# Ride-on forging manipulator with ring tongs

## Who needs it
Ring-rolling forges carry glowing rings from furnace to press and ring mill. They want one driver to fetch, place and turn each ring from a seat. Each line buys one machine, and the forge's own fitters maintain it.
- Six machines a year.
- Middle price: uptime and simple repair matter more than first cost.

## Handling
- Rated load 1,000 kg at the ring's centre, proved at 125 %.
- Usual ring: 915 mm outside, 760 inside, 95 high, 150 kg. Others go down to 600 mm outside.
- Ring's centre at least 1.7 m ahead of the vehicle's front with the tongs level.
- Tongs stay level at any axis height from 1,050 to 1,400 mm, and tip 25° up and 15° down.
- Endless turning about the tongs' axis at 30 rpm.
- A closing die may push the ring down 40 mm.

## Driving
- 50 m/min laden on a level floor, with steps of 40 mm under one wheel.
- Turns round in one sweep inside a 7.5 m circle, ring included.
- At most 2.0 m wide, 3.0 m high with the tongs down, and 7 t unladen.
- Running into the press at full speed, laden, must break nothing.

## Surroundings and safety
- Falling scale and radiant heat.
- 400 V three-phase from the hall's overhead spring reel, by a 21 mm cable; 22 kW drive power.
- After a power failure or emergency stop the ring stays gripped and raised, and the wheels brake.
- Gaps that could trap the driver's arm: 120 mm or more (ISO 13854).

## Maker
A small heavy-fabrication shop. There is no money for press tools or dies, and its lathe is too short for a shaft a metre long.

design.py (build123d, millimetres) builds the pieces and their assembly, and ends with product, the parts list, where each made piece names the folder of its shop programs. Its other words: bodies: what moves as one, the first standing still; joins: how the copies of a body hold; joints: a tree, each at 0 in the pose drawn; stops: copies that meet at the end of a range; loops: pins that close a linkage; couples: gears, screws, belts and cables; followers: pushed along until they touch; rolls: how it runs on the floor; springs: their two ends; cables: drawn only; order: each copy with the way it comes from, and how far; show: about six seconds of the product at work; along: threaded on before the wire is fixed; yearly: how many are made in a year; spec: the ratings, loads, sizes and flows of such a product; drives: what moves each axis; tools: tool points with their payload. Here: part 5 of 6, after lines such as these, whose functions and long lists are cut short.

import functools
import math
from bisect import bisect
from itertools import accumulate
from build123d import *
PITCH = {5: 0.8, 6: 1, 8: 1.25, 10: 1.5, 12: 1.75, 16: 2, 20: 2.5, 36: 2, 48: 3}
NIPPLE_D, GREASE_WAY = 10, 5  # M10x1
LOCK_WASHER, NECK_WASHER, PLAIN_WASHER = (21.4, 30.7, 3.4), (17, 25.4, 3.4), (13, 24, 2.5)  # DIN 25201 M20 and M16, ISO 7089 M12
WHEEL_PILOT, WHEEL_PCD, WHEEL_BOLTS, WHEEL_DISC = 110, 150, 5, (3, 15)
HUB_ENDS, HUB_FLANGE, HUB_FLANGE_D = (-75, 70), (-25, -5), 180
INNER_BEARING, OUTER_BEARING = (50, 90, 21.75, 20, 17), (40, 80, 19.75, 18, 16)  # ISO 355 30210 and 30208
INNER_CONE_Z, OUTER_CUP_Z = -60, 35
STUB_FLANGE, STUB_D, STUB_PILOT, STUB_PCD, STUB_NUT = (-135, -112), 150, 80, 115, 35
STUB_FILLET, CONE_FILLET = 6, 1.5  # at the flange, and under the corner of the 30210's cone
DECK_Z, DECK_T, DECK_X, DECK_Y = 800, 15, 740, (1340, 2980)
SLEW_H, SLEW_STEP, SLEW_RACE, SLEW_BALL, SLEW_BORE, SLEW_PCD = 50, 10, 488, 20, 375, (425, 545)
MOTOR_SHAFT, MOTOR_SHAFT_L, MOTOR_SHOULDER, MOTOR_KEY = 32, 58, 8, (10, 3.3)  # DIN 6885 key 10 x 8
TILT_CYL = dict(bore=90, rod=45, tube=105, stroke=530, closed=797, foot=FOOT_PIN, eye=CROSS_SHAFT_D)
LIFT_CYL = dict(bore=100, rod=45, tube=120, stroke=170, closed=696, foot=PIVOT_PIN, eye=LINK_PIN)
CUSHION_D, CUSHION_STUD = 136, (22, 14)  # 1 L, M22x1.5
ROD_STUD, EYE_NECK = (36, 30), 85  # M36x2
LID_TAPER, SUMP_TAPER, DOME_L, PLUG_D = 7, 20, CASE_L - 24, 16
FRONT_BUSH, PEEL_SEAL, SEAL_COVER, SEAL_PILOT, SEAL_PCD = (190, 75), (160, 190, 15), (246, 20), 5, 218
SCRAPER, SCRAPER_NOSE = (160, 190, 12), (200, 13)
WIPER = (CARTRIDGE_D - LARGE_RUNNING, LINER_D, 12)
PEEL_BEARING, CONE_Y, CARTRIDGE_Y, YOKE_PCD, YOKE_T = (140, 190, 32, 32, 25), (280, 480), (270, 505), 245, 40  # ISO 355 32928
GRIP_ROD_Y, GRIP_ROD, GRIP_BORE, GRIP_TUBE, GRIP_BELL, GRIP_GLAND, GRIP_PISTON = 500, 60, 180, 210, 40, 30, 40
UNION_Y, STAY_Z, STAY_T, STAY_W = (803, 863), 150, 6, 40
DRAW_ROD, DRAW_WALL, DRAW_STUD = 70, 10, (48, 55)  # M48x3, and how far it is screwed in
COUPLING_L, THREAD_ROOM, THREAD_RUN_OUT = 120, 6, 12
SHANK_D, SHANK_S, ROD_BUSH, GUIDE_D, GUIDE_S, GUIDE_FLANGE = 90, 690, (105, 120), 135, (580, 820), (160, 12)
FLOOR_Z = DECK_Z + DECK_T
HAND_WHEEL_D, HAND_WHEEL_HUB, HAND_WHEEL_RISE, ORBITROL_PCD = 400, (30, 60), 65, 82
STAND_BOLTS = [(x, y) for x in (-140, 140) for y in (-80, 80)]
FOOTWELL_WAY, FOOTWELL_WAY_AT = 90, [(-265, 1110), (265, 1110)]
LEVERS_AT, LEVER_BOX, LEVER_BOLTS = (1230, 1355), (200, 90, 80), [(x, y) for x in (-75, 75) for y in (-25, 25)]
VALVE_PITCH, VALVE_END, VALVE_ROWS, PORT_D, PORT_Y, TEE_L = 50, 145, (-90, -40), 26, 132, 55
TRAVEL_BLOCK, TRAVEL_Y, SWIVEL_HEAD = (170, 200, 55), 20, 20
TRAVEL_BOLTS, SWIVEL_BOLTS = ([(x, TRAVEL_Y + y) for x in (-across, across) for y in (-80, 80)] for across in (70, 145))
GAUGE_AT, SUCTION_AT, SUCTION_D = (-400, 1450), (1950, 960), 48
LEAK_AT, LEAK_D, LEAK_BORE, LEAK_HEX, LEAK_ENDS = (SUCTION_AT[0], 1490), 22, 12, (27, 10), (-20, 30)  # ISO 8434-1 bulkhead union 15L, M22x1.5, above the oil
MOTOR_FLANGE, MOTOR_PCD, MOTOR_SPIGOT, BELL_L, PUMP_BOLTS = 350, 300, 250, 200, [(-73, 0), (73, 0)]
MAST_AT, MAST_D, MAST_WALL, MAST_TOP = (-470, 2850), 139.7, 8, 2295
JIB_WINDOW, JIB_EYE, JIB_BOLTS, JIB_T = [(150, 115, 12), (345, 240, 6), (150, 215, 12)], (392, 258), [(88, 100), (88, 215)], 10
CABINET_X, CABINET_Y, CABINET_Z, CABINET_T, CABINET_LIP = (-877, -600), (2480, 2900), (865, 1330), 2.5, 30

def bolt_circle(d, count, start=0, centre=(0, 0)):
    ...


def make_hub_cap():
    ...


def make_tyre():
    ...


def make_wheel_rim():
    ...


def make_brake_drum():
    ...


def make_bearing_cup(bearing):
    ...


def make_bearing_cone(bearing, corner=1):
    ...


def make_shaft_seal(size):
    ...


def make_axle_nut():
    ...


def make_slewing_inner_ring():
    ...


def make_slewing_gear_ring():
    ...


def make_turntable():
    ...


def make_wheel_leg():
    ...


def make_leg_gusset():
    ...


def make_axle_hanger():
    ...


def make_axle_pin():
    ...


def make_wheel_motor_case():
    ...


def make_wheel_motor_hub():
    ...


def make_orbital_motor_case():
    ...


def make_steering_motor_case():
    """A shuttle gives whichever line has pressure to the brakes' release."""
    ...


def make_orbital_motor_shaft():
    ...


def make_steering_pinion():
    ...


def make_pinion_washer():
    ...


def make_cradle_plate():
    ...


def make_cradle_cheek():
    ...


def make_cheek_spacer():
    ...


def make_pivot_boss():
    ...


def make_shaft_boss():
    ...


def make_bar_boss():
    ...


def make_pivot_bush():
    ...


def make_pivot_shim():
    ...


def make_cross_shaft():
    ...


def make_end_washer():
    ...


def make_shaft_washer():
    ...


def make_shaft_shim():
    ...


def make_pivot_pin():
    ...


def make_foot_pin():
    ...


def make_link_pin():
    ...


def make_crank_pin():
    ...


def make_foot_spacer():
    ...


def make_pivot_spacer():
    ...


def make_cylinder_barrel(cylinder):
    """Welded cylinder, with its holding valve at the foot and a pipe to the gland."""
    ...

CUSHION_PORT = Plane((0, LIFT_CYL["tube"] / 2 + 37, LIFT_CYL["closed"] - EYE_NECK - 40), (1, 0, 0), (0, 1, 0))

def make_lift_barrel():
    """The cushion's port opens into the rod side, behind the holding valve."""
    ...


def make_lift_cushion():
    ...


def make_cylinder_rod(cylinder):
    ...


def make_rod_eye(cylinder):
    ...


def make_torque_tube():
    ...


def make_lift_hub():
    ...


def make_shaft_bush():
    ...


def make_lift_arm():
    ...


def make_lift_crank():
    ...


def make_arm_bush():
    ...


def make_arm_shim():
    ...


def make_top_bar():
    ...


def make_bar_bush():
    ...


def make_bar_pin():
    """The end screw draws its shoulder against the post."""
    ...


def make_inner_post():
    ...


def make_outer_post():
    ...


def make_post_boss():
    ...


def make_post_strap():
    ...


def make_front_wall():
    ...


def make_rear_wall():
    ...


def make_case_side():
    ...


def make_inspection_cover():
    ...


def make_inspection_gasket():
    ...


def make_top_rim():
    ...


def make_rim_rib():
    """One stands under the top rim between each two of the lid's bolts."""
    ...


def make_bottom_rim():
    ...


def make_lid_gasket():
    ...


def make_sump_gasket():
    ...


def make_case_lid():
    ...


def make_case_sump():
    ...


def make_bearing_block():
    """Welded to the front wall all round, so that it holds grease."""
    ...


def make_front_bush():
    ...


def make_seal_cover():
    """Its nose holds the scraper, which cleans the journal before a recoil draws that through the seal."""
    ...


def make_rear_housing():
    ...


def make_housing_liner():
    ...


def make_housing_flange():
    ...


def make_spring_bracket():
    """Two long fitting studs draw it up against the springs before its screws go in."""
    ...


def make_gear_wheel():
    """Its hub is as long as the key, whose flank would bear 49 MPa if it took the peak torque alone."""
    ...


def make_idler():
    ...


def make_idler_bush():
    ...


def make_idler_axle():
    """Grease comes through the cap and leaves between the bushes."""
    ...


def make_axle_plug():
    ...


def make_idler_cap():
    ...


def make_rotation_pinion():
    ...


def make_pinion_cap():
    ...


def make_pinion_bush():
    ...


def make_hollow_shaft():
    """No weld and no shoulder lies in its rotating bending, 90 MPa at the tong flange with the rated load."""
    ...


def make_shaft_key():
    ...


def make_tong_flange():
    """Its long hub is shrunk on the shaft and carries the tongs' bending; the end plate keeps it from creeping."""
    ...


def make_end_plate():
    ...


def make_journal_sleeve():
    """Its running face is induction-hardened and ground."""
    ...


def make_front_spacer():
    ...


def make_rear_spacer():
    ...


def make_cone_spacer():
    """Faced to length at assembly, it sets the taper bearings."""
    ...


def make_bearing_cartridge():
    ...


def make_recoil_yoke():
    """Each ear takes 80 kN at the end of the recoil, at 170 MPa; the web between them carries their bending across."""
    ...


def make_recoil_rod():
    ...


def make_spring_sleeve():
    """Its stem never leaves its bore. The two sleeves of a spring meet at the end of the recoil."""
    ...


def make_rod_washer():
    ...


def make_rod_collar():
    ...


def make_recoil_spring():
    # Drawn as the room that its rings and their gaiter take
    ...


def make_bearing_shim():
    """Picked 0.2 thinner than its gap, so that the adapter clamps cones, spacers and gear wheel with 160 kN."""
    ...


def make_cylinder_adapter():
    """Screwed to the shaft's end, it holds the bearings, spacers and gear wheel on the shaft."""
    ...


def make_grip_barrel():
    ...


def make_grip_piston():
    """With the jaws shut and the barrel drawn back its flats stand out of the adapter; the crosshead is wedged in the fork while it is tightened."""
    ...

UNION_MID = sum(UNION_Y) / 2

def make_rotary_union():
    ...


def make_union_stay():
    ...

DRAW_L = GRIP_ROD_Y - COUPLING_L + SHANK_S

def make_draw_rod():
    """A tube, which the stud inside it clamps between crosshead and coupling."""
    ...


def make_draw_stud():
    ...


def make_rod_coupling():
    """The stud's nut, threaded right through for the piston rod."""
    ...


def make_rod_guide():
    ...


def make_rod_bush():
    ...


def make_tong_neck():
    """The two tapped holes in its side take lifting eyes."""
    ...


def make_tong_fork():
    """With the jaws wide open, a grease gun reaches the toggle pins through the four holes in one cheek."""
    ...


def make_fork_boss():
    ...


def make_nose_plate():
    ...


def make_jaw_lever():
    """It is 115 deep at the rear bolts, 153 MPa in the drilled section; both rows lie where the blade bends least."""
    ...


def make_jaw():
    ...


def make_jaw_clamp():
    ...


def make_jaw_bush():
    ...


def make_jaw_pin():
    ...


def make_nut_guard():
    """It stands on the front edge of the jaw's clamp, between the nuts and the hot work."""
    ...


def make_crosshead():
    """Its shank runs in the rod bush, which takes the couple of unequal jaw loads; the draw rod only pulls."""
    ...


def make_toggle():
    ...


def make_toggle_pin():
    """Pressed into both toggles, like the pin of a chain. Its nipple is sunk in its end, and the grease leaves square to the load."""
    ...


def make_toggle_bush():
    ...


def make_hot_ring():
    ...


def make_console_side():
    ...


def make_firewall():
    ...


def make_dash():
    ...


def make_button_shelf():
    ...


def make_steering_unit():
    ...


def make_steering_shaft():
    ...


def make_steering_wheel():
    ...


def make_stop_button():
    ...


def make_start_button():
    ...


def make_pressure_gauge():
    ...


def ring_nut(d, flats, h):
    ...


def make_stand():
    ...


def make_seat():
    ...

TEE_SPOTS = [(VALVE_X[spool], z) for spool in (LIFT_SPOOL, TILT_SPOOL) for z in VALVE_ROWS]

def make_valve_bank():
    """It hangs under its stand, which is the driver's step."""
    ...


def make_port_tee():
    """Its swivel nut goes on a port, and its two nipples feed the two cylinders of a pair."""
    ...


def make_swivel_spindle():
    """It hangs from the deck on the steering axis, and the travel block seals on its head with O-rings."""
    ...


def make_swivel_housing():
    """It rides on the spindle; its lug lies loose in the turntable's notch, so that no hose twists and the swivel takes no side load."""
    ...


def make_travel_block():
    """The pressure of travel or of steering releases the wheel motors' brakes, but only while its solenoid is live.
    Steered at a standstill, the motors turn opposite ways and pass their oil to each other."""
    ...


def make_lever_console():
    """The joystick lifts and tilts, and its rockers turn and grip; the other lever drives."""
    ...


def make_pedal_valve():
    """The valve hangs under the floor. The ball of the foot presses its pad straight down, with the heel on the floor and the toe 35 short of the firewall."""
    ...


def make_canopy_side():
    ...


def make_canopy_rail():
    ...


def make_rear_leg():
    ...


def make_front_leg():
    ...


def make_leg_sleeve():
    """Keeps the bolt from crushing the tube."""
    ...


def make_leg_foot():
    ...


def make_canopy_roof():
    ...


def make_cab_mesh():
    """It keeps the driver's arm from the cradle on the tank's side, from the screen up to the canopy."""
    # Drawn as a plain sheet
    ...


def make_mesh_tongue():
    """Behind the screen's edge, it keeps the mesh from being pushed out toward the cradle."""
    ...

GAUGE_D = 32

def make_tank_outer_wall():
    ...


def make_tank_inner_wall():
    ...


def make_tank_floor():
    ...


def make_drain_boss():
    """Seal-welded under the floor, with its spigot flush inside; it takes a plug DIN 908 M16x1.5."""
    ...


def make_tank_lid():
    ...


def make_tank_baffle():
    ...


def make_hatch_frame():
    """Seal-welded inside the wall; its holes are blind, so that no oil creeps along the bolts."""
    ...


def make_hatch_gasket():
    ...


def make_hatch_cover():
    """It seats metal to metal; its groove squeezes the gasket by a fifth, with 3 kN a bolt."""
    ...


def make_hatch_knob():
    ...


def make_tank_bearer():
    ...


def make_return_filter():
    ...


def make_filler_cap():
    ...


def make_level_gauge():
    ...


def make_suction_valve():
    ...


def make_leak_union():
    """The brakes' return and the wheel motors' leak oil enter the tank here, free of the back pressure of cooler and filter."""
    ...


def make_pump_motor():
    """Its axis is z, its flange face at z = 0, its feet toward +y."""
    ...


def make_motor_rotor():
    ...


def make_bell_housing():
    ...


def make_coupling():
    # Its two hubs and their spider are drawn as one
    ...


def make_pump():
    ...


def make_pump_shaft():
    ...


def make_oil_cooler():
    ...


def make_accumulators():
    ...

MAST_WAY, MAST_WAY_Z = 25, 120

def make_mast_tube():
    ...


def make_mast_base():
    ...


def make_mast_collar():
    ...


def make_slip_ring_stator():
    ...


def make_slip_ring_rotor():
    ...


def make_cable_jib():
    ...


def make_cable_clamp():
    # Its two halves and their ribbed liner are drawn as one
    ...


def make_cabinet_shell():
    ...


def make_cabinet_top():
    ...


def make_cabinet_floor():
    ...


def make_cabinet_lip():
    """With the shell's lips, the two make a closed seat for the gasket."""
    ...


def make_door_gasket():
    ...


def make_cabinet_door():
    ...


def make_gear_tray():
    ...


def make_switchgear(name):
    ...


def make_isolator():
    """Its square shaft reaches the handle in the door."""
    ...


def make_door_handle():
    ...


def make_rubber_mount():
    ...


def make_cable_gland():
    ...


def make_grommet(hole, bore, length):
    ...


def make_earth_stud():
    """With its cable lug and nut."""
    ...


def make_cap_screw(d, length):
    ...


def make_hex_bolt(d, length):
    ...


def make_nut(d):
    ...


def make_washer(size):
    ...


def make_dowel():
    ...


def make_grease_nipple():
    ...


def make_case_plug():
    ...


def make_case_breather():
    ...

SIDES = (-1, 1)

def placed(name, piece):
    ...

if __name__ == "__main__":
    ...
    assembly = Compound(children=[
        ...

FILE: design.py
        *placed("Inner hub cone", make_bearing_cone(INNER_BEARING, CONE_FILLET)),  # Inner hub cone
        *placed("Outer hub cup", make_bearing_cup(OUTER_BEARING)),  # Outer hub cup
        *placed("Outer hub cone", make_bearing_cone(OUTER_BEARING)),  # Outer hub cone
        *placed("Axle nut", make_axle_nut()),  # Axle nut
        *placed("Hub cap", make_hub_cap()),  # Hub cap
        *placed("Brake drum", make_brake_drum()),  # Brake drum
        *placed("Wheel rim", make_wheel_rim()),  # Wheel rim
        *placed("Tyre", make_tyre()),  # Tyre
        *placed("Wheel bolt", make_hex_bolt(16, 40)),  # Wheel bolt
        *placed("Slewing inner ring", make_slewing_inner_ring()),  # Slewing inner ring
        *placed("Slewing gear ring", make_slewing_gear_ring()),  # Slewing gear ring
        *placed("Slewing screw", make_cap_screw(16, 60)),  # Slewing screw
        *placed("Turntable", make_turntable()),  # Turntable
        *placed("Turntable screw", make_cap_screw(16, 55)),  # Turntable screw
        *placed("Wheel leg", make_wheel_leg()),  # Wheel leg
        *placed("Leg gusset", make_leg_gusset()),  # Leg gusset
        *placed("Axle hanger", make_axle_hanger()),  # Axle hanger
        *placed("Axle bush", make_bar_bush()),  # Axle bush
        *placed("Axle shim", make_arm_shim()),  # Axle shim
        *placed("Axle pin", make_axle_pin()),  # Axle pin
        *placed("Wheel motor case", make_wheel_motor_case()),  # Wheel motor case
        *placed("Wheel motor hub", make_wheel_motor_hub()),  # Wheel motor hub
        *placed("Wheel motor screw", make_cap_screw(16, 45)),  # Wheel motor screw
        *placed("Steering motor case", make_steering_motor_case()),  # Steering motor case
        *placed("Steering motor shaft", make_orbital_motor_shaft()),  # Steering motor shaft
        *placed("Steering motor screw", make_cap_screw(12, 45)),  # Steering motor screw
        *placed("Steering pinion", make_steering_pinion()),  # Steering pinion
        *placed("Pinion washer", make_pinion_washer()),  # Pinion washer
        *placed("Pinion screw", make_cap_screw(8, 60)),  # Pinion screw
        *placed("Cradle plate", make_cradle_plate()),  # Cradle plate
        *placed("Cradle cheek", make_cradle_cheek()),  # Cradle cheek
        *placed("Cheek spacer", make_cheek_spacer()),  # Cheek spacer
        *placed("Pivot boss", make_pivot_boss()),  # Pivot boss
        *placed("Shaft boss", make_shaft_boss()),  # Shaft boss
        *placed("Bar boss", make_bar_boss()),  # Bar boss
        *placed("Pivot bush", make_pivot_bush()),  # Pivot bush
        *placed("Pivot shim", make_pivot_shim()),  # Pivot shim
        *placed("Cross shaft", make_cross_shaft()),  # Cross shaft
        *placed("Shaft dowel", make_dowel()),  # Shaft dowel
        *placed("Shaft washer", make_shaft_washer()),  # Shaft washer
        *placed("Shaft shim", make_shaft_shim()),  # Shaft shim
        *placed("Pivot pin", make_pivot_pin()),  # Pivot pin
        *placed("Pivot spacer", make_pivot_spacer()),  # Pivot spacer
        *placed("Pivot washer", make_end_washer()),  # Pivot washer
        *placed("Foot pin", make_foot_pin()),  # Foot pin
        *placed("Foot spacer", make_foot_spacer()),  # Foot spacer
        *placed("Tilt barrel", make_cylinder_barrel(TILT_CYL)),  # Tilt barrel
        *placed("Tilt rod", make_cylinder_rod(TILT_CYL)),  # Tilt rod
        *placed("Tilt eye", make_rod_eye(TILT_CYL)),  # Tilt eye
        *placed("Torque tube", make_torque_tube()),  # Torque tube
        *placed("Lift hub", make_lift_hub()),  # Lift hub
        *placed("Shaft bush", make_shaft_bush()),  # Shaft bush
        *placed("Hub nipple", make_grease_nipple()),  # Hub nipple
        *placed("Inner crank", make_lift_crank()),  # Inner crank
        *placed("Outer crank", make_lift_crank()),  # Outer crank
        *placed("Crank pin", make_crank_pin()),  # Crank pin
        *placed("Lift arm", make_lift_arm()),  # Lift arm
        *placed("Arm bush", make_arm_bush()),  # Arm bush
        *placed("Arm shim", make_arm_shim()),  # Arm shim
        *placed("Arm pin", make_link_pin()),  # Arm pin
        *placed("Lift barrel", make_lift_barrel()),  # Lift barrel
        *placed("Lift rod", make_cylinder_rod(LIFT_CYL)),  # Lift rod
        *placed("Lift eye", make_rod_eye(LIFT_CYL)),  # Lift eye
        *placed("Lift cushion", make_lift_cushion()),  # Lift cushion
        *placed("Top bar", make_top_bar()),  # Top bar
        *placed("Bar bush", make_bar_bush()),  # Bar bush
        *placed("Cheek pin", make_link_pin()),  # Cheek pin
        *placed("Bar pin", make_bar_pin()),  # Bar pin
        *placed("Bar nipple", make_grease_nipple()),  # Bar nipple
        *placed("Bar washer", make_end_washer()),  # Bar washer
        *placed("Inner post", make_inner_post()),  # Inner post
        *placed("Outer post", make_outer_post()),  # Outer post
        *placed("Post boss", make_post_boss()),  # Post boss
        *placed("Post strap", make_post_strap()),  # Post strap
        *placed("Front wall", make_front_wall()),  # Front wall
        *placed("Rear wall", make_rear_wall()),  # Rear wall
        *placed("Case side", make_case_side()),  # Case side
        *placed("Inspection gasket", make_inspection_gasket()),  # Inspection gasket
        *placed("Inspection cover", make_inspection_cover()),  # Inspection cover
        *placed("Inspection screw", make_hex_bolt(8, 20)),  # Inspection screw
        *placed("Top rim", make_top_rim()),  # Top rim
        *placed("Rim rib", make_rim_rib()),  # Rim rib
        *placed("Bottom rim", make_bottom_rim()),  # Bottom rim
        *placed("Lid gasket", make_lid_gasket()),  # Lid gasket
        *placed("Sump gasket", make_sump_gasket()),  # Sump gasket
        *placed("Case lid", make_case_lid()),  # Case lid
        *placed("Case sump", make_case_sump()),  # Case sump
        *placed("Lid screw", make_hex_bolt(10, 30)),  # Lid screw
        *placed("Sump screw", make_hex_bolt(10, 30)),  # Sump screw
        *placed("Case plug", make_case_plug()),  # Case plug
        *placed("Case breather", make_case_breather()),  # Case breather
        *placed("Bearing block", make_bearing_block()),  # Bearing block
        *placed("Cap nipple", make_grease_nipple()),  # Cap nipple
        *placed("Front bush", make_front_bush()),  # Front bush
        *placed("Seal cover", make_seal_cover()),  # Seal cover
        *placed("Front seal", make_shaft_seal(PEEL_SEAL)),  # Front seal
        *placed("Front scraper", make_shaft_seal(SCRAPER)),  # Front scraper
        *placed("Seal cover screw", make_cap_screw(10, 25)),  # Seal cover screw
        *placed("Rear housing", make_rear_housing()),  # Rear housing
        *placed("Housing liner", make_housing_liner()),  # Housing liner
        *placed("Housing wiper", make_shaft_seal(WIPER)),  # Housing wiper
        *placed("Housing nipple", make_grease_nipple()),  # Housing nipple
        *placed("Housing flange", make_housing_flange()),  # Housing flange
        *placed("Spring bracket", make_spring_bracket()),  # Spring bracket
        *placed("Bracket screw", make_cap_screw(16, 65)),  # Bracket screw
        *placed("Gear wheel", make_gear_wheel()),  # Gear wheel
        *placed("Idler", make_idler()),  # Idler
        *placed("Idler bush", make_idler_bush()),  # Idler bush
        *placed("Idler axle", make_idler_axle()),  # Idler axle
        *placed("Axle plug", make_axle_plug()),  # Axle plug
        *placed("Idler cap", make_idler_cap()),  # Idler cap
        *placed("Idler screw", make_cap_screw(12, 55)),  # Idler screw
        *placed("Rotation pinion", make_rotation_pinion()),  # Rotation pinion
        *placed("Pinion cap", make_pinion_cap()),  # Pinion cap
        *placed("Pinion bush", make_pinion_bush()),  # Pinion bush
        *placed("Pinion cap screw", make_cap_screw(10, 40)),  # Pinion cap screw
        *placed("Rotation motor case", make_orbital_motor_case()),  # Rotation motor case
        *placed("Rotation motor shaft", make_orbital_motor_shaft()),  # Rotation motor shaft
        *placed("Rotation motor screw", make_cap_screw(12, 45)),  # Rotation motor screw
        *placed("Hollow shaft", make_hollow_shaft()),  # Hollow shaft
        *placed("Shaft key", make_shaft_key()),  # Shaft key
        *placed("Tong flange", make_tong_flange()),  # Tong flange
        *placed("End plate", make_end_plate()),  # End plate
        *placed("Shaft end screw", make_cap_screw(16, 55)),  # Shaft end screw
        *placed("Hub end screw", make_cap_screw(12, 50)),  # Hub end screw
        *placed("Journal sleeve", make_journal_sleeve()),  # Journal sleeve
        *placed("Front spacer", make_front_spacer()),  # Front spacer
        *placed("Rear spacer", make_rear_spacer()),  # Rear spacer
        *placed("Cone spacer", make_cone_spacer()),  # Cone spacer
        *placed("Bearing cartridge", make_bearing_cartridge()),  # Bearing cartridge
        *placed("Peel cup", make_bearing_cup(PEEL_BEARING)),  # Peel cup
        *placed("Peel cone", make_bearing_cone(PEEL_BEARING)),  # Peel cone
        *placed("Rear seal", make_shaft_seal(PEEL_SEAL)),  # Rear seal
        *placed("Recoil yoke", make_recoil_yoke()),  # Recoil yoke
        *placed("Yoke screw", make_cap_screw(12, 45)),  # Yoke screw
        *placed("Recoil rod", make_recoil_rod()),  # Recoil rod
        *placed("Front sleeve", make_spring_sleeve()),  # Front sleeve
        *placed("Rear sleeve", make_spring_sleeve()),  # Rear sleeve
        *placed("Recoil spring", make_recoil_spring()),  # Recoil spring
        *placed("Rod washer", make_rod_washer()),  # Rod washer
        *placed("Rod front screw", make_cap_screw(20, 50)),  # Rod front screw
        *placed("Rod collar", make_rod_collar()),  # Rod collar
        *placed("Rod rear screw", make_cap_screw(20, 70)),  # Rod rear screw
        *placed("Bearing shim", make_bearing_shim()),  # Bearing shim
        *placed("Cylinder adapter", make_cylinder_adapter()),  # Cylinder adapter
        *placed("Adapter screw", make_cap_screw(16, 60)),  # Adapter screw
        *placed("Grip barrel", make_grip_barrel()),  # Grip barrel
        *placed("Grip piston", make_grip_piston()),  # Grip piston
        *placed("Grip screw", make_cap_screw(12, 40)),  # Grip screw
        *placed("Rotary union", make_rotary_union()),  # Rotary union
        *placed("Union stay", make_union_stay()),  # Union stay
        *placed("Stay screw", make_hex_bolt(10, 25)),  # Stay screw
        *placed("Draw rod", make_draw_rod()),  # Draw rod
        *placed("Draw stud", make_draw_stud()),  # Draw stud
        *placed("Rod coupling", make_rod_coupling()),  # Rod coupling
        *placed("Rod guide", make_rod_guide()),  # Rod guide
        *placed("Rod bush", make_rod_bush()),  # Rod bush
        *placed("Tong neck", make_tong_neck()),  # Tong neck
        *placed("Neck washer", make_washer(NECK_WASHER)),  # Neck washer
        *placed("Neck bolt", make_cap_screw(16, 70)),  # Neck bolt
        *placed("Tong fork", make_tong_fork()),  # Tong fork
        *placed("Fork boss", make_fork_boss()),  # Fork boss
        *placed("Nose plate", make_nose_plate()),  # Nose plate
        *placed("Nose screw", make_cap_screw(16, 45)),  # Nose screw
        *placed("Crosshead", make_crosshead()),  # Crosshead
        *placed("Toggle", make_toggle()),  # Toggle
        *placed("Toggle pin", make_toggle_pin()),  # Toggle pin
        *placed("Toggle nipple", make_grease_nipple()),  # Toggle nipple
        *placed("Toggle bush", make_toggle_bush()),  # Toggle bush
        *placed("Jaw lever", make_jaw_lever()),  # Jaw lever
        *placed("Jaw", make_jaw()),  # Jaw
        *placed("Jaw clamp", make_jaw_clamp()),  # Jaw clamp
        *placed("Nut guard", make_nut_guard()),  # Nut guard
        *placed("Jaw washer", make_washer(LOCK_WASHER)),  # Jaw washer
        *placed("Jaw bolt", make_hex_bolt(20, 220)),  # Jaw bolt
        *placed("Jaw nut", make_nut(20)),  # Jaw nut
        *placed("Jaw bush", make_jaw_bush()),  # Jaw bush
        *placed("Jaw pin", make_jaw_pin()),  # Jaw pin
        *placed("Hot ring", make_hot_ring()),  # Hot ring
        *placed("Console side", make_console_side()),  # Console side
        *placed("Firewall", make_firewall()),  # Firewall
        *placed("Dash", make_dash()),  # Dash
        *placed("Steering unit", make_steering_unit()),  # Steering unit
        *placed("Steering shaft", make_steering_shaft()),  # Steering shaft
        *placed("Steering unit screw", make_cap_screw(10, 20)),  # Steering unit screw
        *placed("Steering wheel", make_steering_wheel()),  # Steering wheel
        *placed("Steering wheel nut", make_nut(16)),  # Steering wheel nut
        *placed("Button shelf", make_button_shelf()),  # Button shelf
        *placed("Stop button", make_stop_button()),  # Stop button
        *placed("Start button", make_start_button()),  # Start button
        *placed("Pressure gauge", make_pressure_gauge()),  # Pressure gauge
        *placed("Panel nut", ring_nut(22, 27, 5)),  # Panel nut
        *placed("Stand", make_stand()),  # Stand
        *placed("Stand screw", make_hex_bolt(8, 20)),  # Stand screw
        *placed("Seat", make_seat()),  # Seat
        *placed("Valve bank", make_valve_bank()),  # Valve bank
        *placed("Port tee", make_port_tee()),  # Port tee
        *placed("Swivel spindle", make_swivel_spindle()),  # Swivel spindle
        *placed("Swivel housing", make_swivel_housing()),  # Swivel housing
        *placed("Travel block", make_travel_block()),  # Travel block
        *placed("Travel block screw", make_cap_screw(10, 70)),  # Travel block screw
        *placed("Lever console", make_lever_console()),  # Lever console
        *placed("Console screw", make_hex_bolt(8, 20)),  # Console screw
        *placed("Pedal valve", make_pedal_valve()),  # Pedal valve
        *placed("Footwell grommet", make_grommet(FOOTWELL_WAY, 78, DECK_T + 3)),  # Footwell grommet
        *placed("Canopy side", make_canopy_side()),  # Canopy side
        *placed("Canopy rail", make_canopy_rail()),  # Canopy rail
        *placed("Canopy roof", make_canopy_roof()),  # Canopy roof
        *placed("Cab mesh", make_cab_mesh()),  # Cab mesh
        *placed("Mesh tongue", make_mesh_tongue()),  # Mesh tongue
        *placed("Front leg", make_front_leg()),  # Front leg
        *placed("Leg sleeve", make_leg_sleeve()),  # Leg sleeve
        *placed("Rear leg", make_rear_leg()),  # Rear leg
        *placed("Leg foot", make_leg_foot()),  # Leg foot
        *placed("Leg bolt", make_hex_bolt(10, 60)),  # Leg bolt
        *placed("Leg nut", make_nut(10)),  # Leg nut
        *placed("Deck bolt", make_hex_bolt(10, 25)),  # Deck bolt
        *placed("Tank outer wall", make_tank_outer_wall()),  # Tank outer wall
        *placed("Tank inner wall", make_tank_inner_wall()),  # Tank inner wall
        *placed("Tank floor", make_tank_floor()),  # Tank floor
        *placed("Drain boss", make_drain_boss()),  # Drain boss
        *placed("Drain plug", make_case_plug()),  # Drain plug
        *placed("Tank baffle", make_tank_baffle()),  # Tank baffle
        *placed("Tank lid", make_tank_lid()),  # Tank lid
        *placed("Tank bearer", make_tank_bearer()),  # Tank bearer
        *placed("Tank washer", make_washer(PLAIN_WASHER)),  # Tank washer
        *placed("Tank bolt", make_hex_bolt(12, 55)),  # Tank bolt
        *placed("Hatch frame", make_hatch_frame()),  # Hatch frame
        *placed("Hatch gasket", make_hatch_gasket()),  # Hatch gasket
        *placed("Hatch cover", make_hatch_cover()),  # Hatch cover
        *placed("Hatch knob", make_hatch_knob()),  # Hatch knob
        *placed("Hatch bolt", make_hex_bolt(10, 30)),  # Hatch bolt
        *placed("Tank stud", make_hatch_knob()),  # Tank stud
        *placed("Return filter", make_return_filter()),  # Return filter
        *placed("Filter screw", make_cap_screw(8, 20)),  # Filter screw
        *placed("Filler cap", make_filler_cap()),  # Filler cap
        *placed("Filler screw", make_cap_screw(6, 16)),  # Filler screw
        *placed("Level gauge", make_level_gauge()),  # Level gauge
        *placed("Gauge nut", ring_nut(32, 41, 5)),  # Gauge nut
        *placed("Suction valve", make_suction_valve()),  # Suction valve
        *placed("Suction nut", ring_nut(SUCTION_D, 60, 10)),  # Suction nut
        *placed("Leak oil union", make_leak_union()),  # Leak oil union
        *placed("Leak oil nut", ring_nut(LEAK_D, 27, 5)),  # Leak oil nut
        *placed("Pump motor", make_pump_motor()),  # Pump motor
        *placed("Motor rotor", make_motor_rotor()),  # Motor rotor
        *placed("Motor bolt", make_hex_bolt(12, 35)),  # Motor bolt
        *placed("Bell housing", make_bell_housing()),  # Bell housing
        *placed("Bell screw", make_cap_screw(16, 60)),  # Bell screw
        *placed("Bell nut", make_nut(16)),  # Bell nut
        *placed("Coupling", make_coupling()),  # Coupling
        *placed("Pump", make_pump()),  # Pump
        *placed("Pump shaft", make_pump_shaft()),  # Pump shaft
        *placed("Pump screw", make_cap_screw(12, 35)),  # Pump screw
        *placed("Oil cooler", make_oil_cooler()),  # Oil cooler
        *placed("Accumulators", make_accumulators()),  # Accumulators
        *placed("Mast base", make_mast_base()),  # Mast base
        *placed("Mast tube", make_mast_tube()),  # Mast tube
        *placed("Mast collar", make_mast_collar()),  # Mast collar
        *placed("Mast bolt", make_hex_bolt(12, 35)),  # Mast bolt
        *placed("Mast grommet", make_grommet(MAST_WAY, 21.5, MAST_WALL + 4)),  # Mast grommet
        *placed("Slip ring stator", make_slip_ring_stator()),  # Slip ring stator
        *placed("Slip ring rotor", make_slip_ring_rotor()),  # Slip ring rotor
        *placed("Slip ring screw", make_cap_screw(10, 30)),  # Slip ring screw
        *placed("Cable jib", make_cable_jib()),  # Cable jib
        *placed("Jib bolt", make_hex_bolt(10, 25)),  # Jib bolt
        *placed("Cable clamp", make_cable_clamp()),  # Cable clamp
        *placed("Clamp screw", make_cap_screw(8, 50)),  # Clamp screw
        *placed("Rubber mount", make_rubber_mount()),  # Rubber mount
        *placed("Mount screw", make_hex_bolt(10, 16)),  # Mount screw
        *placed("Cabinet floor", make_cabinet_floor()),  # Cabinet floor
        *placed("Cabinet shell", make_cabinet_shell()),  # Cabinet shell
        *placed("Cabinet top", make_cabinet_top()),  # Cabinet top
        *placed("Cabinet lip", make_cabinet_lip()),  # Cabinet lip
        *placed("Gear tray", make_gear_tray()),  # Gear tray
        *placed("Door gasket", make_door_gasket()),  # Door gasket
        *placed("Cabinet door", make_cabinet_door()),  # Cabinet door
        *placed("Door handle", make_door_handle()),  # Door handle
        *placed("Handle nut", ring_nut(22, 27, 5)),  # Handle nut
        *placed("Door screw", make_cap_screw(5, 12)),  # Door screw
        *placed("Door nut", ring_nut(5, 10, 4)),  # Door nut
        *placed("Earth stud", make_earth_stud()),  # Earth stud
        *placed("Cable gland", make_cable_gland()),  # Cable gland
        *placed("Gland nut", ring_nut(32, 41, 5)),  # Gland nut
        *placed("Isolator", make_isolator()),  # Isolator
        *placed("Fuse holder", make_switchgear("Fuse holder")),  # Fuse holder
        *placed("Power supply", make_switchgear("Power supply")),  # Power supply
        *placed("Safety relay", make_switchgear("Safety relay")),  # Safety relay
        *placed("Contactor", make_switchgear("Contactor")),  # Contactor
        *placed("Circuit breaker", make_switchgear("Circuit breaker")),  # Circuit breaker
        *placed("Overload relay", make_switchgear("Overload relay")),  # Overload relay
        *placed("Terminal block", make_switchgear("Terminal block")),  # Terminal block
        *placed("Tray screw", make_cap_screw(5, 10)),  # Tray screw
        *placed("Pin screw", make_cap_screw(10, 30)),  # Pin screw
        *placed("Grease nipple", make_grease_nipple()),  # Grease nipple
        *placed("End bolt", make_hex_bolt(16, 35)),  # End bolt
    ])


# The product

S355, S235, DC01, C45, ALLOY = "structural steel S355", "mild steel S235", "steel DC01", "steel C45", "alloy steel 42CrMo4"
BRONZE, NBR, FOAM = "phosphor bronze", "rubber NBR", "foam"
ORANGE, YELLOW, GREY, BLACK = "#dc4210 paint", "#c9a436 paint", "#aaa797 paint", "black paint"
EARTH = "#b5c21c plastic"
OILED, SCALED = "blackened steel", "#3f3630 paint"  # the tongs carry heat-resistant paint
WHEEL = "solid tyre 21x8-9 on a 6.00E-9 disc wheel"
SLEWING = "ball slewing bearing 624 x 375 x 60, sealed, outer gear module 6, 102 teeth"
WHEEL_MOTOR = "hydraulic wheel motor 400 cm3, with taper bearings and spring-applied brake"
ORBITAL = "hydraulic orbital motor 315 cm3, SAE A, keyed shaft 32, with cross-line reliefs"
STEERING_MOTOR = f"{ORBITAL} and brake release shuttle"
SWIVEL = "hydraulic centre swivel, 4 passages with twin outlets, manifold head, 250 bar"
TILT_RAM = "hydraulic cylinder 90/45 x 530, bushed eyes, with holding valve, 160 bar"
LIFT_RAM = "hydraulic cylinder 100/45 x 170, bushed eyes, with holding valve, 160 bar"
GRIP_RAM = "rotating hydraulic cylinder 180/60 x 100, tempered rod with M48x3 end, with rotary union and check valves, 160 bar"
ORBITROL = "hydraulic steering unit 160 cm3, with short keyed column"
# The flow stops set the top speeds of travel, lift, grip, rotation and tilt; the charging valve keeps the accumulators at 85 to 105 bar
SPOOLS = ("sectional proportional valve 24 V, 90 L/min, 5 spring-centred compensated spools with flow stops at 30, 32, 45, 45 and 60 L/min, "
          "with relief, priority, brake charging and grip pressure valves")
E_MOTOR = "IEC induction motor 180 L B35, 22 kW, 1470 rpm, 400 V in delta, 42 A"
GEAR_PUMP = "tandem gear pump 40 + 22 cm3, 90 L/min, 120 bar"
SLIP_RINGS = "slip ring column, 4 x 63 A, 400 V, on ball bearings"


def thread(d, start, end, pitch=None, male=False):
    return {"male": male, "d": d, "pitch": pitch or PITCH[d], "from": start, "to": end}


def taps(d, spots, z0, z1):
    return [thread(d, (*at, z0), (*at, z1)) for at in spots]


def rod_thread(cylinder, male):
    shoulder = cylinder["closed"] - EYE_NECK
    return thread(ROD_STUD[0], (0, 0, shoulder), (0, 0, shoulder + ROD_STUD[1] + 4 * (not male)), 2, male)


def made(folder, material, finish, *threads):
    return {"folder": folder, "material": material, "finish": finish, **({"threads": threads} if threads else {})}


def unit(name, finish, kg, *threads, material="steel", **more):
    return {"bought": name, "finish": finish, "material": material, "grams": round(1000 * kg), **({"threads": threads} if threads else {}), **more}


NIPPLE = unit("grease nipple DIN 71412 A M10x1", "zinc steel", 0.007, thread(NIPPLE_D, (0, 0, 0), (0, 0, -5.5), 1, True))
SCREW_PLUG = unit("screw plug DIN 908 M16x1.5 with sealing ring", ORANGE, 0.025, thread(PLUG_D, (0, 0, 0), (0, 0, -12), 1.5, True))
PIECES = {
    "Front beam": made("front_beam", S355, ORANGE),
    "Buffer pad": made("buffer_pad", S355, ORANGE),

    "Buffer": made("buffer", S355, ORANGE),
    "Axle tube": made("axle_tube", S355, ORANGE),
    "Inner upright": made("upright_cheek", S355, ORANGE),
    "Outer upright": made("upright_cheek", S355, ORANGE),
    "Upright web": made("upright_web", S355, ORANGE),
    "Upright foot": made("upright_foot", S355, ORANGE),
    "Side plate": made("side_plate", S355, ORANGE),
    "Axle boss": made("axle_boss", S355, ORANGE),
    "Bulkhead": made("bulkhead", S355, ORANGE),
    "Cylinder lug": made("cylinder_lug", S355, ORANGE),
    "Sponson top": made("sponson_top", S355, ORANGE),
    "Inner rail web": made("rail_web", S355, ORANGE),
    "Outer rail web": made("rail_web", S355, ORANGE),
    "Rail top": made("rail_top", S355, ORANGE),
    "Rail bottom": made("rail_bottom", S355, ORANGE),
    "Cross member": made("cross_member", S355, ORANGE),
    "Slew plate": made("slew_plate", S355, ORANGE),
    "Steering stop": made("steering_stop", S355, BLACK),
    "Deck": made("deck", S355, ORANGE),
    "Rail end": made("rail_end", S355, ORANGE),
    "Tail web": made("tail_web", S355, ORANGE),
    "Tail plate": made("tail_plate", S355, ORANGE),
    "Ledge": made("ledge", S235, ORANGE),
    "Ledge end": made("ledge_end", S235, ORANGE),
    "Weight packer": made("weight_packer", S235, ORANGE),
    "Counterweight": made("counterweight", S235, ORANGE),
    "Mudguard": made("mudguard", S355, ORANGE),
    "Guard ring": made("guard_ring", S355, ORANGE),
    "Guard skirt": made("guard_skirt", S355, ORANGE),
    "Guard bolt": {"bought": "ISO4017 M12x45", "finish": ORANGE},
    "Stub axle": made("stub_axle", ALLOY, OILED, thread(STUB_NUT, (0, 0, OUTER_CUP_Z + OUTER_BEARING[2] + 12), (0, 0, OUTER_CUP_Z + OUTER_BEARING[2] - 2), 1.5, True)),
    "Brake backplate": unit("hydraulic shoe brake 184 x 60, on its backplate", BLACK, 4.5),
    "Axle screw": {"bought": "ISO4762 M12x55"},
    "Wheel hub": made("wheel_hub", C45, BLACK),
    "Hub seal": unit("rotary shaft seal 60 x 90 x 10, NBR", "black rubber", 0.04, material=NBR),
    "Inner hub cup": unit("taper roller bearing 30210, 50 x 90 x 21.75", "ground steel", 0.18, material="bearing steel 100Cr6"),
    "Inner hub cone": unit("taper roller bearing 30210, 50 x 90 x 21.75", "ground steel", 0.36, material="bearing steel 100Cr6"),
    "Outer hub cup": unit("taper roller bearing 30208, 40 x 80 x 19.75", "ground steel", 0.14, material="bearing steel 100Cr6"),
    "Outer hub cone": unit("taper roller bearing 30208, 40 x 80 x 19.75", "ground steel", 0.28, material="bearing steel 100Cr6"),
    "Axle nut": unit("self-locking shaft nut M35x1.5", OILED, 0.05, thread(STUB_NUT, (0, 0, 0), (0, 0, 8), 1.5)),
    "Hub cap": made("hub_cap", S355, BLACK),
    "Brake drum": unit("brake drum 184 x 60", BLACK, 5),
    "Wheel rim": unit(WHEEL, BLACK, 12),
    "Tyre": unit(WHEEL, "black rubber", 36, material="rubber NR"),
    "Wheel bolt": {"bought": "ISO4017 M16x40"},
    "Slewing inner ring": unit(SLEWING, OILED, 26),
    "Slewing gear ring": unit(SLEWING, OILED, 38, *taps(16, bolt_circle(SLEW_PCD[1], 12, 15), 0, 35)),
    "Slewing screw": {"bought": "ISO4762 M16x60"},
    "Turntable": made("turntable", S355, BLACK),
    "Turntable screw": {"bought": "ISO4762 M16x55"},
    "Wheel leg": made("wheel_leg", S355, BLACK),
    "Leg gusset": made("leg_gusset", S355, BLACK),
    "Axle hanger": made("axle_hanger", S355, BLACK),
    "Axle bush": made("bar_bush", BRONZE, "bronze"),
    "Axle shim": made("arm_shim", C45, OILED),
    "Axle pin": made("axle_pin", ALLOY, BLACK),
    "Wheel motor case": unit(WHEEL_MOTOR, BLACK, 32),
    "Wheel motor hub": unit(WHEEL_MOTOR, BLACK, 9, *taps(16, bolt_circle(WHEEL_PCD, WHEEL_BOLTS), WHEEL_DISC[0], HUB_FLANGE[0])),
    "Wheel motor screw": {"bought": "ISO4762 M16x45"},
    "Steering motor case": unit(STEERING_MOTOR, BLACK, 10),
    "Steering motor shaft": unit(STEERING_MOTOR, "steel", 1.5, *taps(8, [(0, 0)], -MOTOR_SHAFT_L, 22 - MOTOR_SHAFT_L)),
    "Steering motor screw": {"bought": "ISO4762 M12x45"},
    "Steering pinion": made("steering_pinion", ALLOY, OILED),
    "Pinion washer": made("pinion_washer", S355, OILED),
    "Pinion screw": {"bought": "ISO4762 M8x60"},
    "Cradle plate": made("cradle_plate", S355, ORANGE),
    "Cradle cheek": made("cradle_cheek", S355, ORANGE),
    "Cheek spacer": made("cheek_spacer", S355, ORANGE),
    "Pivot boss": made("pivot_boss", S355, ORANGE),
    "Shaft boss": made("shaft_boss", S355, ORANGE),
    "Bar boss": made("bar_boss", S355, ORANGE),
    "Pivot bush": made("pivot_bush", BRONZE, "bronze"),
    "Pivot shim": made("pivot_shim", C45, OILED),
    "Cross shaft": made("cross_shaft", ALLOY, "ground steel"),
    "Shaft dowel": unit("parallel pin ISO 2338 20 m6 x 120", "steel", 0.3),
    "Shaft washer": made("shaft_washer", S355, ORANGE),
    "Shaft shim": made("shaft_shim", C45, OILED),
    "Pivot pin": made("pivot_pin", ALLOY, ORANGE),
    "Pivot spacer": made("pivot_spacer", S355, OILED),
    "Pivot washer": made("end_washer", S355, ORANGE),
    "Foot pin": made("foot_pin", ALLOY, ORANGE),
    "Foot spacer": made("foot_spacer", S355, OILED),
    "Tilt barrel": unit(TILT_RAM, ORANGE, 21),
    "Tilt rod": unit(TILT_RAM, "chrome", 10, rod_thread(TILT_CYL, True)),
    "Tilt eye": unit(TILT_RAM, ORANGE, 4.5, rod_thread(TILT_CYL, False)),
    "Torque tube": made("torque_tube", S355, ORANGE),
    "Lift hub": made("lift_hub", S355, ORANGE),
    "Shaft bush": made("shaft_bush", BRONZE, "bronze"),
    "Hub nipple": NIPPLE,
    "Inner crank": made("lift_crank", S355, ORANGE),
    "Outer crank": made("lift_crank", S355, ORANGE),
    "Crank pin": made("crank_pin", ALLOY, ORANGE),
    "Lift arm": made("lift_arm", S355, ORANGE),
    "Arm bush": made("arm_bush", BRONZE, "bronze"),
    "Arm shim": made("arm_shim", C45, OILED),
    "Arm pin": made("link_pin", ALLOY, ORANGE),
    "Lift barrel": unit(LIFT_RAM, ORANGE, 32, thread(CUSHION_STUD[0], *(tuple(CUSHION_PORT.from_local_coords((0, 0, z))) for z in (0, -CUSHION_STUD[1] - 2)), 1.5)),
    "Lift rod": unit(LIFT_RAM, "chrome", 10, rod_thread(LIFT_CYL, True)),
    "Lift eye": unit(LIFT_RAM, ORANGE, 3, rod_thread(LIFT_CYL, False)),
    "Lift cushion": unit("diaphragm accumulator 1 L, 200 bar, charged to 90 bar, with throttle and seal", BLACK, 3.6, thread(CUSHION_STUD[0], (0, 0, 0), (0, 0, -CUSHION_STUD[1]), 1.5, True)),
    "Top bar": made("top_bar", S355, ORANGE),
    "Bar bush": made("bar_bush", BRONZE, "bronze"),
    "Cheek pin": made("link_pin", ALLOY, ORANGE),
    "Bar pin": made("bar_pin", ALLOY, ORANGE),
    "Bar nipple": NIPPLE,
    "Bar washer": made("end_washer", S355, ORANGE),
    "Inner post": made("inner_post", S355, ORANGE),
    "Outer post": made("outer_post", S355, ORANGE),
    "Post boss": made("post_boss", S355, ORANGE),
    "Post strap": made("post_strap", S355, ORANGE),
    "Front wall": made("front_wall", S355, ORANGE),
    "Rear wall": made("rear_wall", S355, ORANGE),
    "Case side": made("case_side", S355, ORANGE),
    "Inspection gasket": made("inspection_gasket", NBR, "black rubber"),
    "Inspection cover": made("inspection_cover", S235, ORANGE),
    "Inspection screw": {"bought": "ISO4017 M8x20", "finish": ORANGE},
    "Top rim": made("top_rim", S355, ORANGE),
    "Rim rib": made("rim_rib", S355, ORANGE),
    "Bottom rim": made("bottom_rim", S355, ORANGE),
    "Lid gasket": made("lid_gasket", NBR, "black rubber"),
    "Sump gasket": made("sump_gasket", NBR, "black rubber"),
    "Case lid": made("case_lid", "cast iron", ORANGE),
    "Case sump": made("case_sump", "cast iron", ORANGE),
    "Lid screw": {"bought": "ISO4017 M10x30", "finish": ORANGE},
    "Sump screw": {"bought": "ISO4017 M10x30", "finish": ORANGE},
    "Case plug": SCREW_PLUG,
    "Case breather": unit("breather plug M16x1.5 with filter and sealing ring", "brass", 0.04, thread(PLUG_D, (0, 0, 0), (0, 0, -10), 1.5, True)),
    "Bearing block": made("bearing_block", "cast steel", ORANGE),
    "Cap nipple": NIPPLE,
    "Front bush": made("front_bush", BRONZE, "bronze"),
    "Seal cover": made("seal_cover", S355, ORANGE),
    "Front seal": unit("rotary shaft seal 160 x 190 x 15, FKM", "black rubber", 0.2, material="rubber FKM"),
    "Front scraper": unit("scraper seal 160 x 190 x 12, brass scraper and FKM wiper lip in a steel case", "black rubber", 0.2, material="rubber FKM"),
    "Seal cover screw": {"bought": "ISO4762 M10x25", "finish": ORANGE},
    "Rear housing": made("rear_housing", S355, ORANGE),
    "Housing liner": made("housing_liner", BRONZE, "bronze"),
    "Housing wiper": unit("double-lip wiper seal 220 x 235 x 12, FKM in a steel case", "black rubber", 0.12, material="rubber FKM"),
    "Housing nipple": NIPPLE,
    "Housing flange": made("housing_flange", S355, ORANGE),
    "Spring bracket": made("spring_bracket", S355, ORANGE),
    "Bracket screw": {"bought": "ISO4762 M16x65"},
    "Gear wheel": made("gear_wheel", ALLOY, OILED),
    "Idler": made("idler", ALLOY, OILED),
    "Idler bush": made("idler_bush", BRONZE, "bronze"),
    "Idler axle": made("idler_axle", ALLOY, OILED),
    "Axle plug": unit("sealing end cap 60 x 8, NBR on steel", "black rubber", 0.03, material=NBR),
    "Idler cap": made("idler_cap", S355, ORANGE),
    "Idler screw": {"bought": "ISO4762 M12x55", "finish": ORANGE},
    "Rotation pinion": made("rotation_pinion", ALLOY, OILED),
    "Pinion cap": made("pinion_cap", S355, ORANGE),
    "Pinion bush": made("pinion_bush", BRONZE, "bronze"),
    "Pinion cap screw": {"bought": "ISO4762 M10x40", "finish": ORANGE},
    "Rotation motor case": unit(ORBITAL, ORANGE, 10),
    "Rotation motor shaft": unit(ORBITAL, "steel", 1.5, *taps(8, [(0, 0)], -MOTOR_SHAFT_L, 22 - MOTOR_SHAFT_L)),
    "Rotation motor screw": {"bought": "ISO4762 M12x45"},
    "Hollow shaft": made("hollow_shaft", ALLOY, "ground steel"),
    "Shaft key": unit("parallel key DIN 6885 A 36 x 20 x 100", "steel", 0.52),
    "Tong flange": made("tong_flange", ALLOY, OILED),
    "End plate": made("end_plate", S355, OILED),
    "Shaft end screw": {"bought": "ISO4762 M16x55"},
    "Hub end screw": {"bought": "ISO4762 M12x50"},
    "Journal sleeve": made("journal_sleeve", ALLOY, "ground steel"),
    "Front spacer": made("front_spacer", S355, OILED),
    "Rear spacer": made("rear_spacer", S355, OILED),
    "Cone spacer": made("cone_spacer", S355, OILED),
    "Bearing cartridge": made("bearing_cartridge", C45, OILED),
    "Peel cup": unit("taper roller bearing 32928, 140 x 190 x 32", "ground steel", 0.9, material="bearing steel 100Cr6"),
    "Peel cone": unit("taper roller bearing 32928, 140 x 190 x 32", "ground steel", 1.6, material="bearing steel 100Cr6"),
    "Rear seal": unit("rotary shaft seal 160 x 190 x 15, FKM", "black rubber", 0.2, material="rubber FKM"),
    "Recoil yoke": made("recoil_yoke", ALLOY, ORANGE),
    "Yoke screw": {"bought": "ISO4762 M12x45"},
    "Recoil rod": made("recoil_rod", ALLOY, OILED),
    "Front sleeve": made("spring_sleeve", BRONZE, "bronze"),
    "Rear sleeve": made("spring_sleeve", BRONZE, "bronze"),
    "Recoil spring": unit("friction ring spring 80 x 67, 33 elements, free length 323, 83 kN at 264, greased, in a gaiter", OILED, 3.3, material="spring steel"),
    "Rod washer": made("rod_washer", S355, OILED),
    "Rod front screw": {"bought": "ISO4762 M20x50", "finish": ORANGE},
    "Rod collar": made("rod_collar", S355, OILED),
    "Rod rear screw": {"bought": "ISO4762 M20x70"},
    "Bearing shim": made("bearing_shim", DC01, OILED),
    "Cylinder adapter": made("cylinder_adapter", C45, OILED),
    "Adapter screw": {"bought": "ISO4762 M16x60"},
    "Grip barrel": unit(GRIP_RAM, ORANGE, 33),
    "Grip piston": unit(GRIP_RAM, "chrome", 11.5, thread(DRAW_STUD[0], (0, 0, GRIP_ROD_Y), (0, 0, GRIP_ROD_Y - DRAW_STUD[1]), male=True)),
    "Grip screw": {"bought": "ISO4762 M12x40"},
    "Rotary union": unit(GRIP_RAM, "steel", 2.5, thread(10, (STAY_Z, 0, UNION_MID), (STAY_Z - 22, 0, UNION_MID))),
    "Union stay": made("union_stay", S235, ORANGE),
    "Stay screw": {"bought": "ISO4017 M10x25"},
    "Draw rod": made("draw_rod", ALLOY, "steel"),
    "Draw stud": unit(f"stud bolt DIN 976 M48x3 x {DRAW_L + 2 * DRAW_STUD[1]}, 10.9, rolled thread", OILED, 15.4,
                      *[thread(DRAW_STUD[0], (0, 0, z), (0, 0, z + side * DRAW_STUD[1]), male=True) for z, side in zip((0, DRAW_L), SIDES)]),
    "Rod coupling": made("rod_coupling", ALLOY, OILED, *taps(DRAW_STUD[0], [(0, 0)], 0, COUPLING_L)),
    "Rod guide": made("rod_guide", S355, SCALED),
    "Rod bush": made("rod_bush", BRONZE, "bronze"),
    "Tong neck": made("tong_neck", "cast steel", SCALED),
    "Neck washer": unit("wedge-locking washer pair M16", OILED, 0.007),
    "Neck bolt": {"bought": "ISO4762 M16x70", "finish": OILED},
    "Tong fork": made("tong_fork", "cast steel", SCALED),
    "Fork boss": made("fork_boss", S355, SCALED),
    "Nose plate": made("nose_plate", S355, SCALED),
    "Nose screw": {"bought": "ISO4762 M16x45", "finish": OILED},
    "Crosshead": made("crosshead", ALLOY, OILED, *taps(DRAW_STUD[0], [(0, 0)], SHANK_S, SHANK_S + DRAW_STUD[1] + THREAD_ROOM)),
    "Toggle": made("toggle", ALLOY, OILED),
    "Toggle pin": made("toggle_pin", ALLOY, OILED),
    "Toggle nipple": NIPPLE,
    "Toggle bush": made("toggle_bush", BRONZE, "bronze"),
    "Jaw lever": made("jaw_lever", ALLOY, SCALED),
    "Jaw": made("jaw", ALLOY, SCALED),
    "Jaw clamp": made("jaw_clamp", S355, SCALED),
    "Nut guard": made("nut_guard", S355, SCALED),
    "Jaw washer": unit("wedge-locking washer pair M20", OILED, 0.009),
    "Jaw bolt": {"bought": "ISO4017 M20x220", "finish": OILED},
    "Jaw nut": {"bought": "ISO4032 M20", "finish": OILED},
    "Jaw bush": made("jaw_bush", BRONZE, "bronze"),
    "Jaw pin": made("jaw_pin", ALLOY, SCALED),
    "Hot ring": unit("rolled steel ring 915 x 760 x 95, at forging heat", "#ffc030 paint", 150, prop=True),
    "Console side": made("console_side", S235, BLACK),
    "Firewall": made("firewall", S235, BLACK),
    "Dash": made("dash", S235, BLACK),
    "Steering unit": unit(ORBITROL, BLACK, 6, *taps(10, bolt_circle(ORBITROL_PCD, 4, 45), 0, -18)),
    "Steering shaft": unit(ORBITROL, "steel", 0.3, thread(16, (0, 0, HAND_WHEEL_HUB[1] - 2), (0, 0, HAND_WHEEL_HUB[1] + 18), male=True)),
    "Steering unit screw": {"bought": "ISO4762 M10x20"},
    "Steering wheel": unit("steering wheel 400, three spokes, keyed hub", "black plastic", 1.4, material="PP"),
    "Steering wheel nut": {"bought": "ISO4032 M16"},
    "Button shelf": made("button_shelf", S235, BLACK),
    "Stop button": unit("emergency stop button 22 mm, 40 mm head, twist release, 2 NC, 24 V", "red plastic", 0.08, thread(22, (0, 0, 0), (0, 0, -50), 1.5, True)),
    "Start button": unit("push button 22 mm, 1 NO, 24 V", "green plastic", 0.05, thread(22, (0, 0, 0), (0, 0, -50), 1.5, True)),
    "Pressure gauge": unit("pressure gauge 63, 0 to 250 bar, on a bulkhead union M22x1.5", "stainless steel", 0.25, thread(22, (0, 0, 0), (0, 0, -50), 1.5, True)),
    "Panel nut": unit("hex lock nut M22x1.5", "zinc steel", 0.006, thread(22, (0, 0, 0), (0, 0, 5), 1.5)),
    "Stand": made("stand", S235, BLACK),
    "Stand screw": {"bought": "ISO4017 M8x20"},
    "Seat": unit("lift truck seat on slides, with seat switch", "black rubber", 14, *taps(8, STAND_BOLTS, 0, 20)),
    "Valve bank": unit(SPOOLS, BLACK, 32, *taps(8, STAND_BOLTS, 0, -20), *[thread(PORT_D, (x, -PORT_Y, z), (x, 15 - PORT_Y, z), 1.5, True) for x, z in TEE_SPOTS]),
    "Port tee": unit("hydraulic tee 18L with swivel nut and parallel outlets", "zinc steel", 0.45, thread(PORT_D, (0, 0, -14), (0, 0, 0), 1.5)),
    "Swivel spindle": unit(SWIVEL, BLACK, 18, *taps(10, TRAVEL_BOLTS, SWIVEL_HEAD, 0)),
    "Swivel housing": unit(SWIVEL, BLACK, 17),
    "Travel block": unit("manifold for two wheel motors, with motion control valve, brake shuttles for travel and an outside pilot, and vent valve 24 V", BLACK, 12),
    "Travel block screw": {"bought": "ISO4762 M10x70"},
    "Lever console": unit("control box with joystick, travel lever and valve drivers, 24 V, IP65", BLACK, 2.5, *taps(8, LEVER_BOLTS, 0, 15)),
    "Console screw": {"bought": "ISO4017 M8x20", "finish": OILED},
    "Pedal valve": unit("floor-mounted brake valve with direct-acting pad, stroke 20, two outlets", BLACK, 4.5),
    "Footwell grommet": unit("rubber grommet for a 90 hole", "black rubber", 0.04, material=NBR),
    "Canopy side": made("canopy_side", S235, YELLOW),
    "Canopy rail": made("canopy_rail", S235, YELLOW),
    "Canopy roof": made("canopy_roof", S235, YELLOW),
    "Cab mesh": unit("crimped wire mesh, wire 3, openings 10 x 10, cut to shape", BLACK, 6.3),
    "Mesh tongue": made("mesh_tongue", S235, BLACK),
    "Front leg": made("front_leg", S235, YELLOW),
    "Leg sleeve": made("leg_sleeve", S235, YELLOW),
    "Rear leg": made("rear_leg", S235, YELLOW),
    "Leg foot": made("leg_foot", S235, YELLOW),
    "Leg bolt": {"bought": "ISO4017 M10x60"},
    "Leg nut": {"bought": "ISO4032 M10"},
    "Deck bolt": {"bought": "ISO4017 M10x25"},
    "Tank outer wall": made("tank_outer_wall", S235, ORANGE),
    "Tank inner wall": made("tank_inner_wall", S235, ORANGE),
    "Tank floor": made("tank_floor", S235, ORANGE),
    "Drain boss": made("drain_boss", S235, ORANGE),
    "Drain plug": SCREW_PLUG,
    "Tank baffle": made("tank_baffle", S235, ORANGE),
    "Tank lid": made("tank_lid", S235, ORANGE),
    "Tank bearer": made("tank_bearer", S235, ORANGE),
    "Tank washer": {"bought": "ISO7089 M12"},
    "Tank bolt": {"bought": "ISO4017 M12x55"},
    "Hatch frame": made("hatch_frame", S235, ORANGE),
    "Hatch gasket": made("hatch_gasket", NBR, "black rubber"),
    "Hatch cover": made("hatch_cover", S235, ORANGE),
    "Hatch knob": made("hatch_knob", S235, ORANGE),
    "Hatch bolt": {"bought": "ISO4017 M10x30", "finish": ORANGE},
    "Tank stud": made("hatch_knob", S235, ORANGE),
    "Return filter": unit("tank-top return filter, 10 um, 120 L/min, with O-ring and clogging indicator", BLACK, 3),
    "Filter screw": {"bought": "ISO4762 M8x20"},
    "Filler cap": unit("filler breather with strainer and gasket", BLACK, 0.2),
    "Filler screw": {"bought": "ISO4762 M6x16"},
    "Level gauge": unit("oil level and temperature gauge, bulkhead type, with sealing ring", "aluminium", 0.3, thread(GAUGE_D, (0, 0, 0), (0, 0, -20), 1.5, True)),
    "Gauge nut": unit("hex lock nut M32x1.5", "zinc steel", 0.015, thread(32, (0, 0, 0), (0, 0, 5), 1.5)),
    "Suction valve": unit("bulkhead ball valve G1 1/2, with sealing ring and hose tail", "brass", 1.6, thread(SUCTION_D, (0, 0, 0), (0, 0, -25), 2.309, True)),
    "Suction nut": unit("hex lock nut G1 1/2", "zinc steel", 0.08, thread(SUCTION_D, (0, 0, 0), (0, 0, 10), 2.309)),
    "Leak oil union": unit("bulkhead union 15L, M22x1.5, with sealing ring", "zinc steel", 0.13, thread(LEAK_D, (0, 0, 0), (0, 0, LEAK_ENDS[0]), 1.5, True)),
    "Leak oil nut": unit("hex lock nut M22x1.5", "zinc steel", 0.006, thread(LEAK_D, (0, 0, 0), (0, 0, 5), 1.5)),
    "Pump motor": unit(E_MOTOR, "dark grey paint", 120),
    "Motor rotor": unit(E_MOTOR, "steel", 50),
    "Motor bolt": {"bought": "ISO4017 M12x35"},
    "Bell housing": unit("bell housing 350 x 200, SAE B", "dark grey paint", 6, *taps(12, PUMP_BOLTS, BELL_L, BELL_L - 25), material="aluminium A356"),
    "Bell screw": {"bought": "ISO4762 M16x60"},
    "Bell nut": {"bought": "ISO4032 M16"},
    "Coupling": unit("jaw coupling 42/55, keyed 48 and 22.2", "steel", 4.5),
    "Pump": unit(GEAR_PUMP, "dark grey paint", 13.5),
    "Pump shaft": unit(GEAR_PUMP, "steel", 1.5),
    "Pump screw": {"bought": "ISO4762 M12x35"},
    "Oil cooler": unit("air oil cooler 8 kW with fan 400 V 250 W", BLACK, 20),
    "Accumulators": unit("two diaphragm accumulators 2 L, 140 bar, on a safety block with dump valve 24 V, open without current", BLACK, 23),
    "Mast base": made("mast_base", S235, ORANGE),
    "Mast tube": made("mast_tube", S235, ORANGE),
    "Mast collar": made("mast_collar", S235, ORANGE),
    "Mast bolt": {"bought": "ISO4017 M12x35"},
    "Mast grommet": unit("rubber grommet for a 25 hole", "black rubber", 0.003, material=NBR),
    "Slip ring stator": unit(SLIP_RINGS, ORANGE, 5),
    "Slip ring rotor": unit(SLIP_RINGS, ORANGE, 6, *[thread(10, (x, JIB_T / 2, z), (x, JIB_T / 2 + 20, z)) for x, z in JIB_BOLTS]),
    "Slip ring screw": {"bought": "ISO4762 M10x30"},
    "Cable jib": made("cable_jib", S235, ORANGE),
    "Jib bolt": {"bought": "ISO4017 M10x25"},
    "Cable clamp": unit("bell-mouthed anchor clamp for 21 mm reeling cable", ORANGE, 0.45, material="aluminium A356"),
    "Clamp screw": {"bought": "ISO4762 M8x50"},
    "Rubber mount": unit("rubber mount 50 x 50, M10 socket and stud, cut to 14", "black rubber", 0.17, thread(10, (0, 0, 0), (0, 0, -14), male=True), *taps(10, [(0, 0)], CABINET_Z[0] - FLOOR_Z, CABINET_Z[0] - FLOOR_Z - 16)),
    "Mount screw": {"bought": "ISO4017 M10x16"},
    "Cabinet floor": made("cabinet_floor", DC01, GREY),
    "Cabinet shell": made("cabinet_shell", DC01, GREY),
    "Cabinet top": made("cabinet_top", DC01, GREY),
    "Cabinet lip": made("cabinet_lip", DC01, GREY),
    "Gear tray": made("gear_tray", DC01, GREY),
    "Door gasket": made("door_gasket", FOAM, "black rubber"),
    "Cabinet door": made("cabinet_door", DC01, GREY),
    "Door handle": unit("door handle for a main switch, IP65 with gasket, which locks the door while on", "black plastic", 0.12, thread(22, (0, 0, 0), (0, 0, -50), 1.5, True), material="PA6 V0"),
    "Handle nut": unit("hex lock nut M22x1.5", "zinc steel", 0.006, thread(22, (0, 0, 0), (0, 0, 5), 1.5)),
    "Door screw": {"bought": "ISO4762 M5x12"},
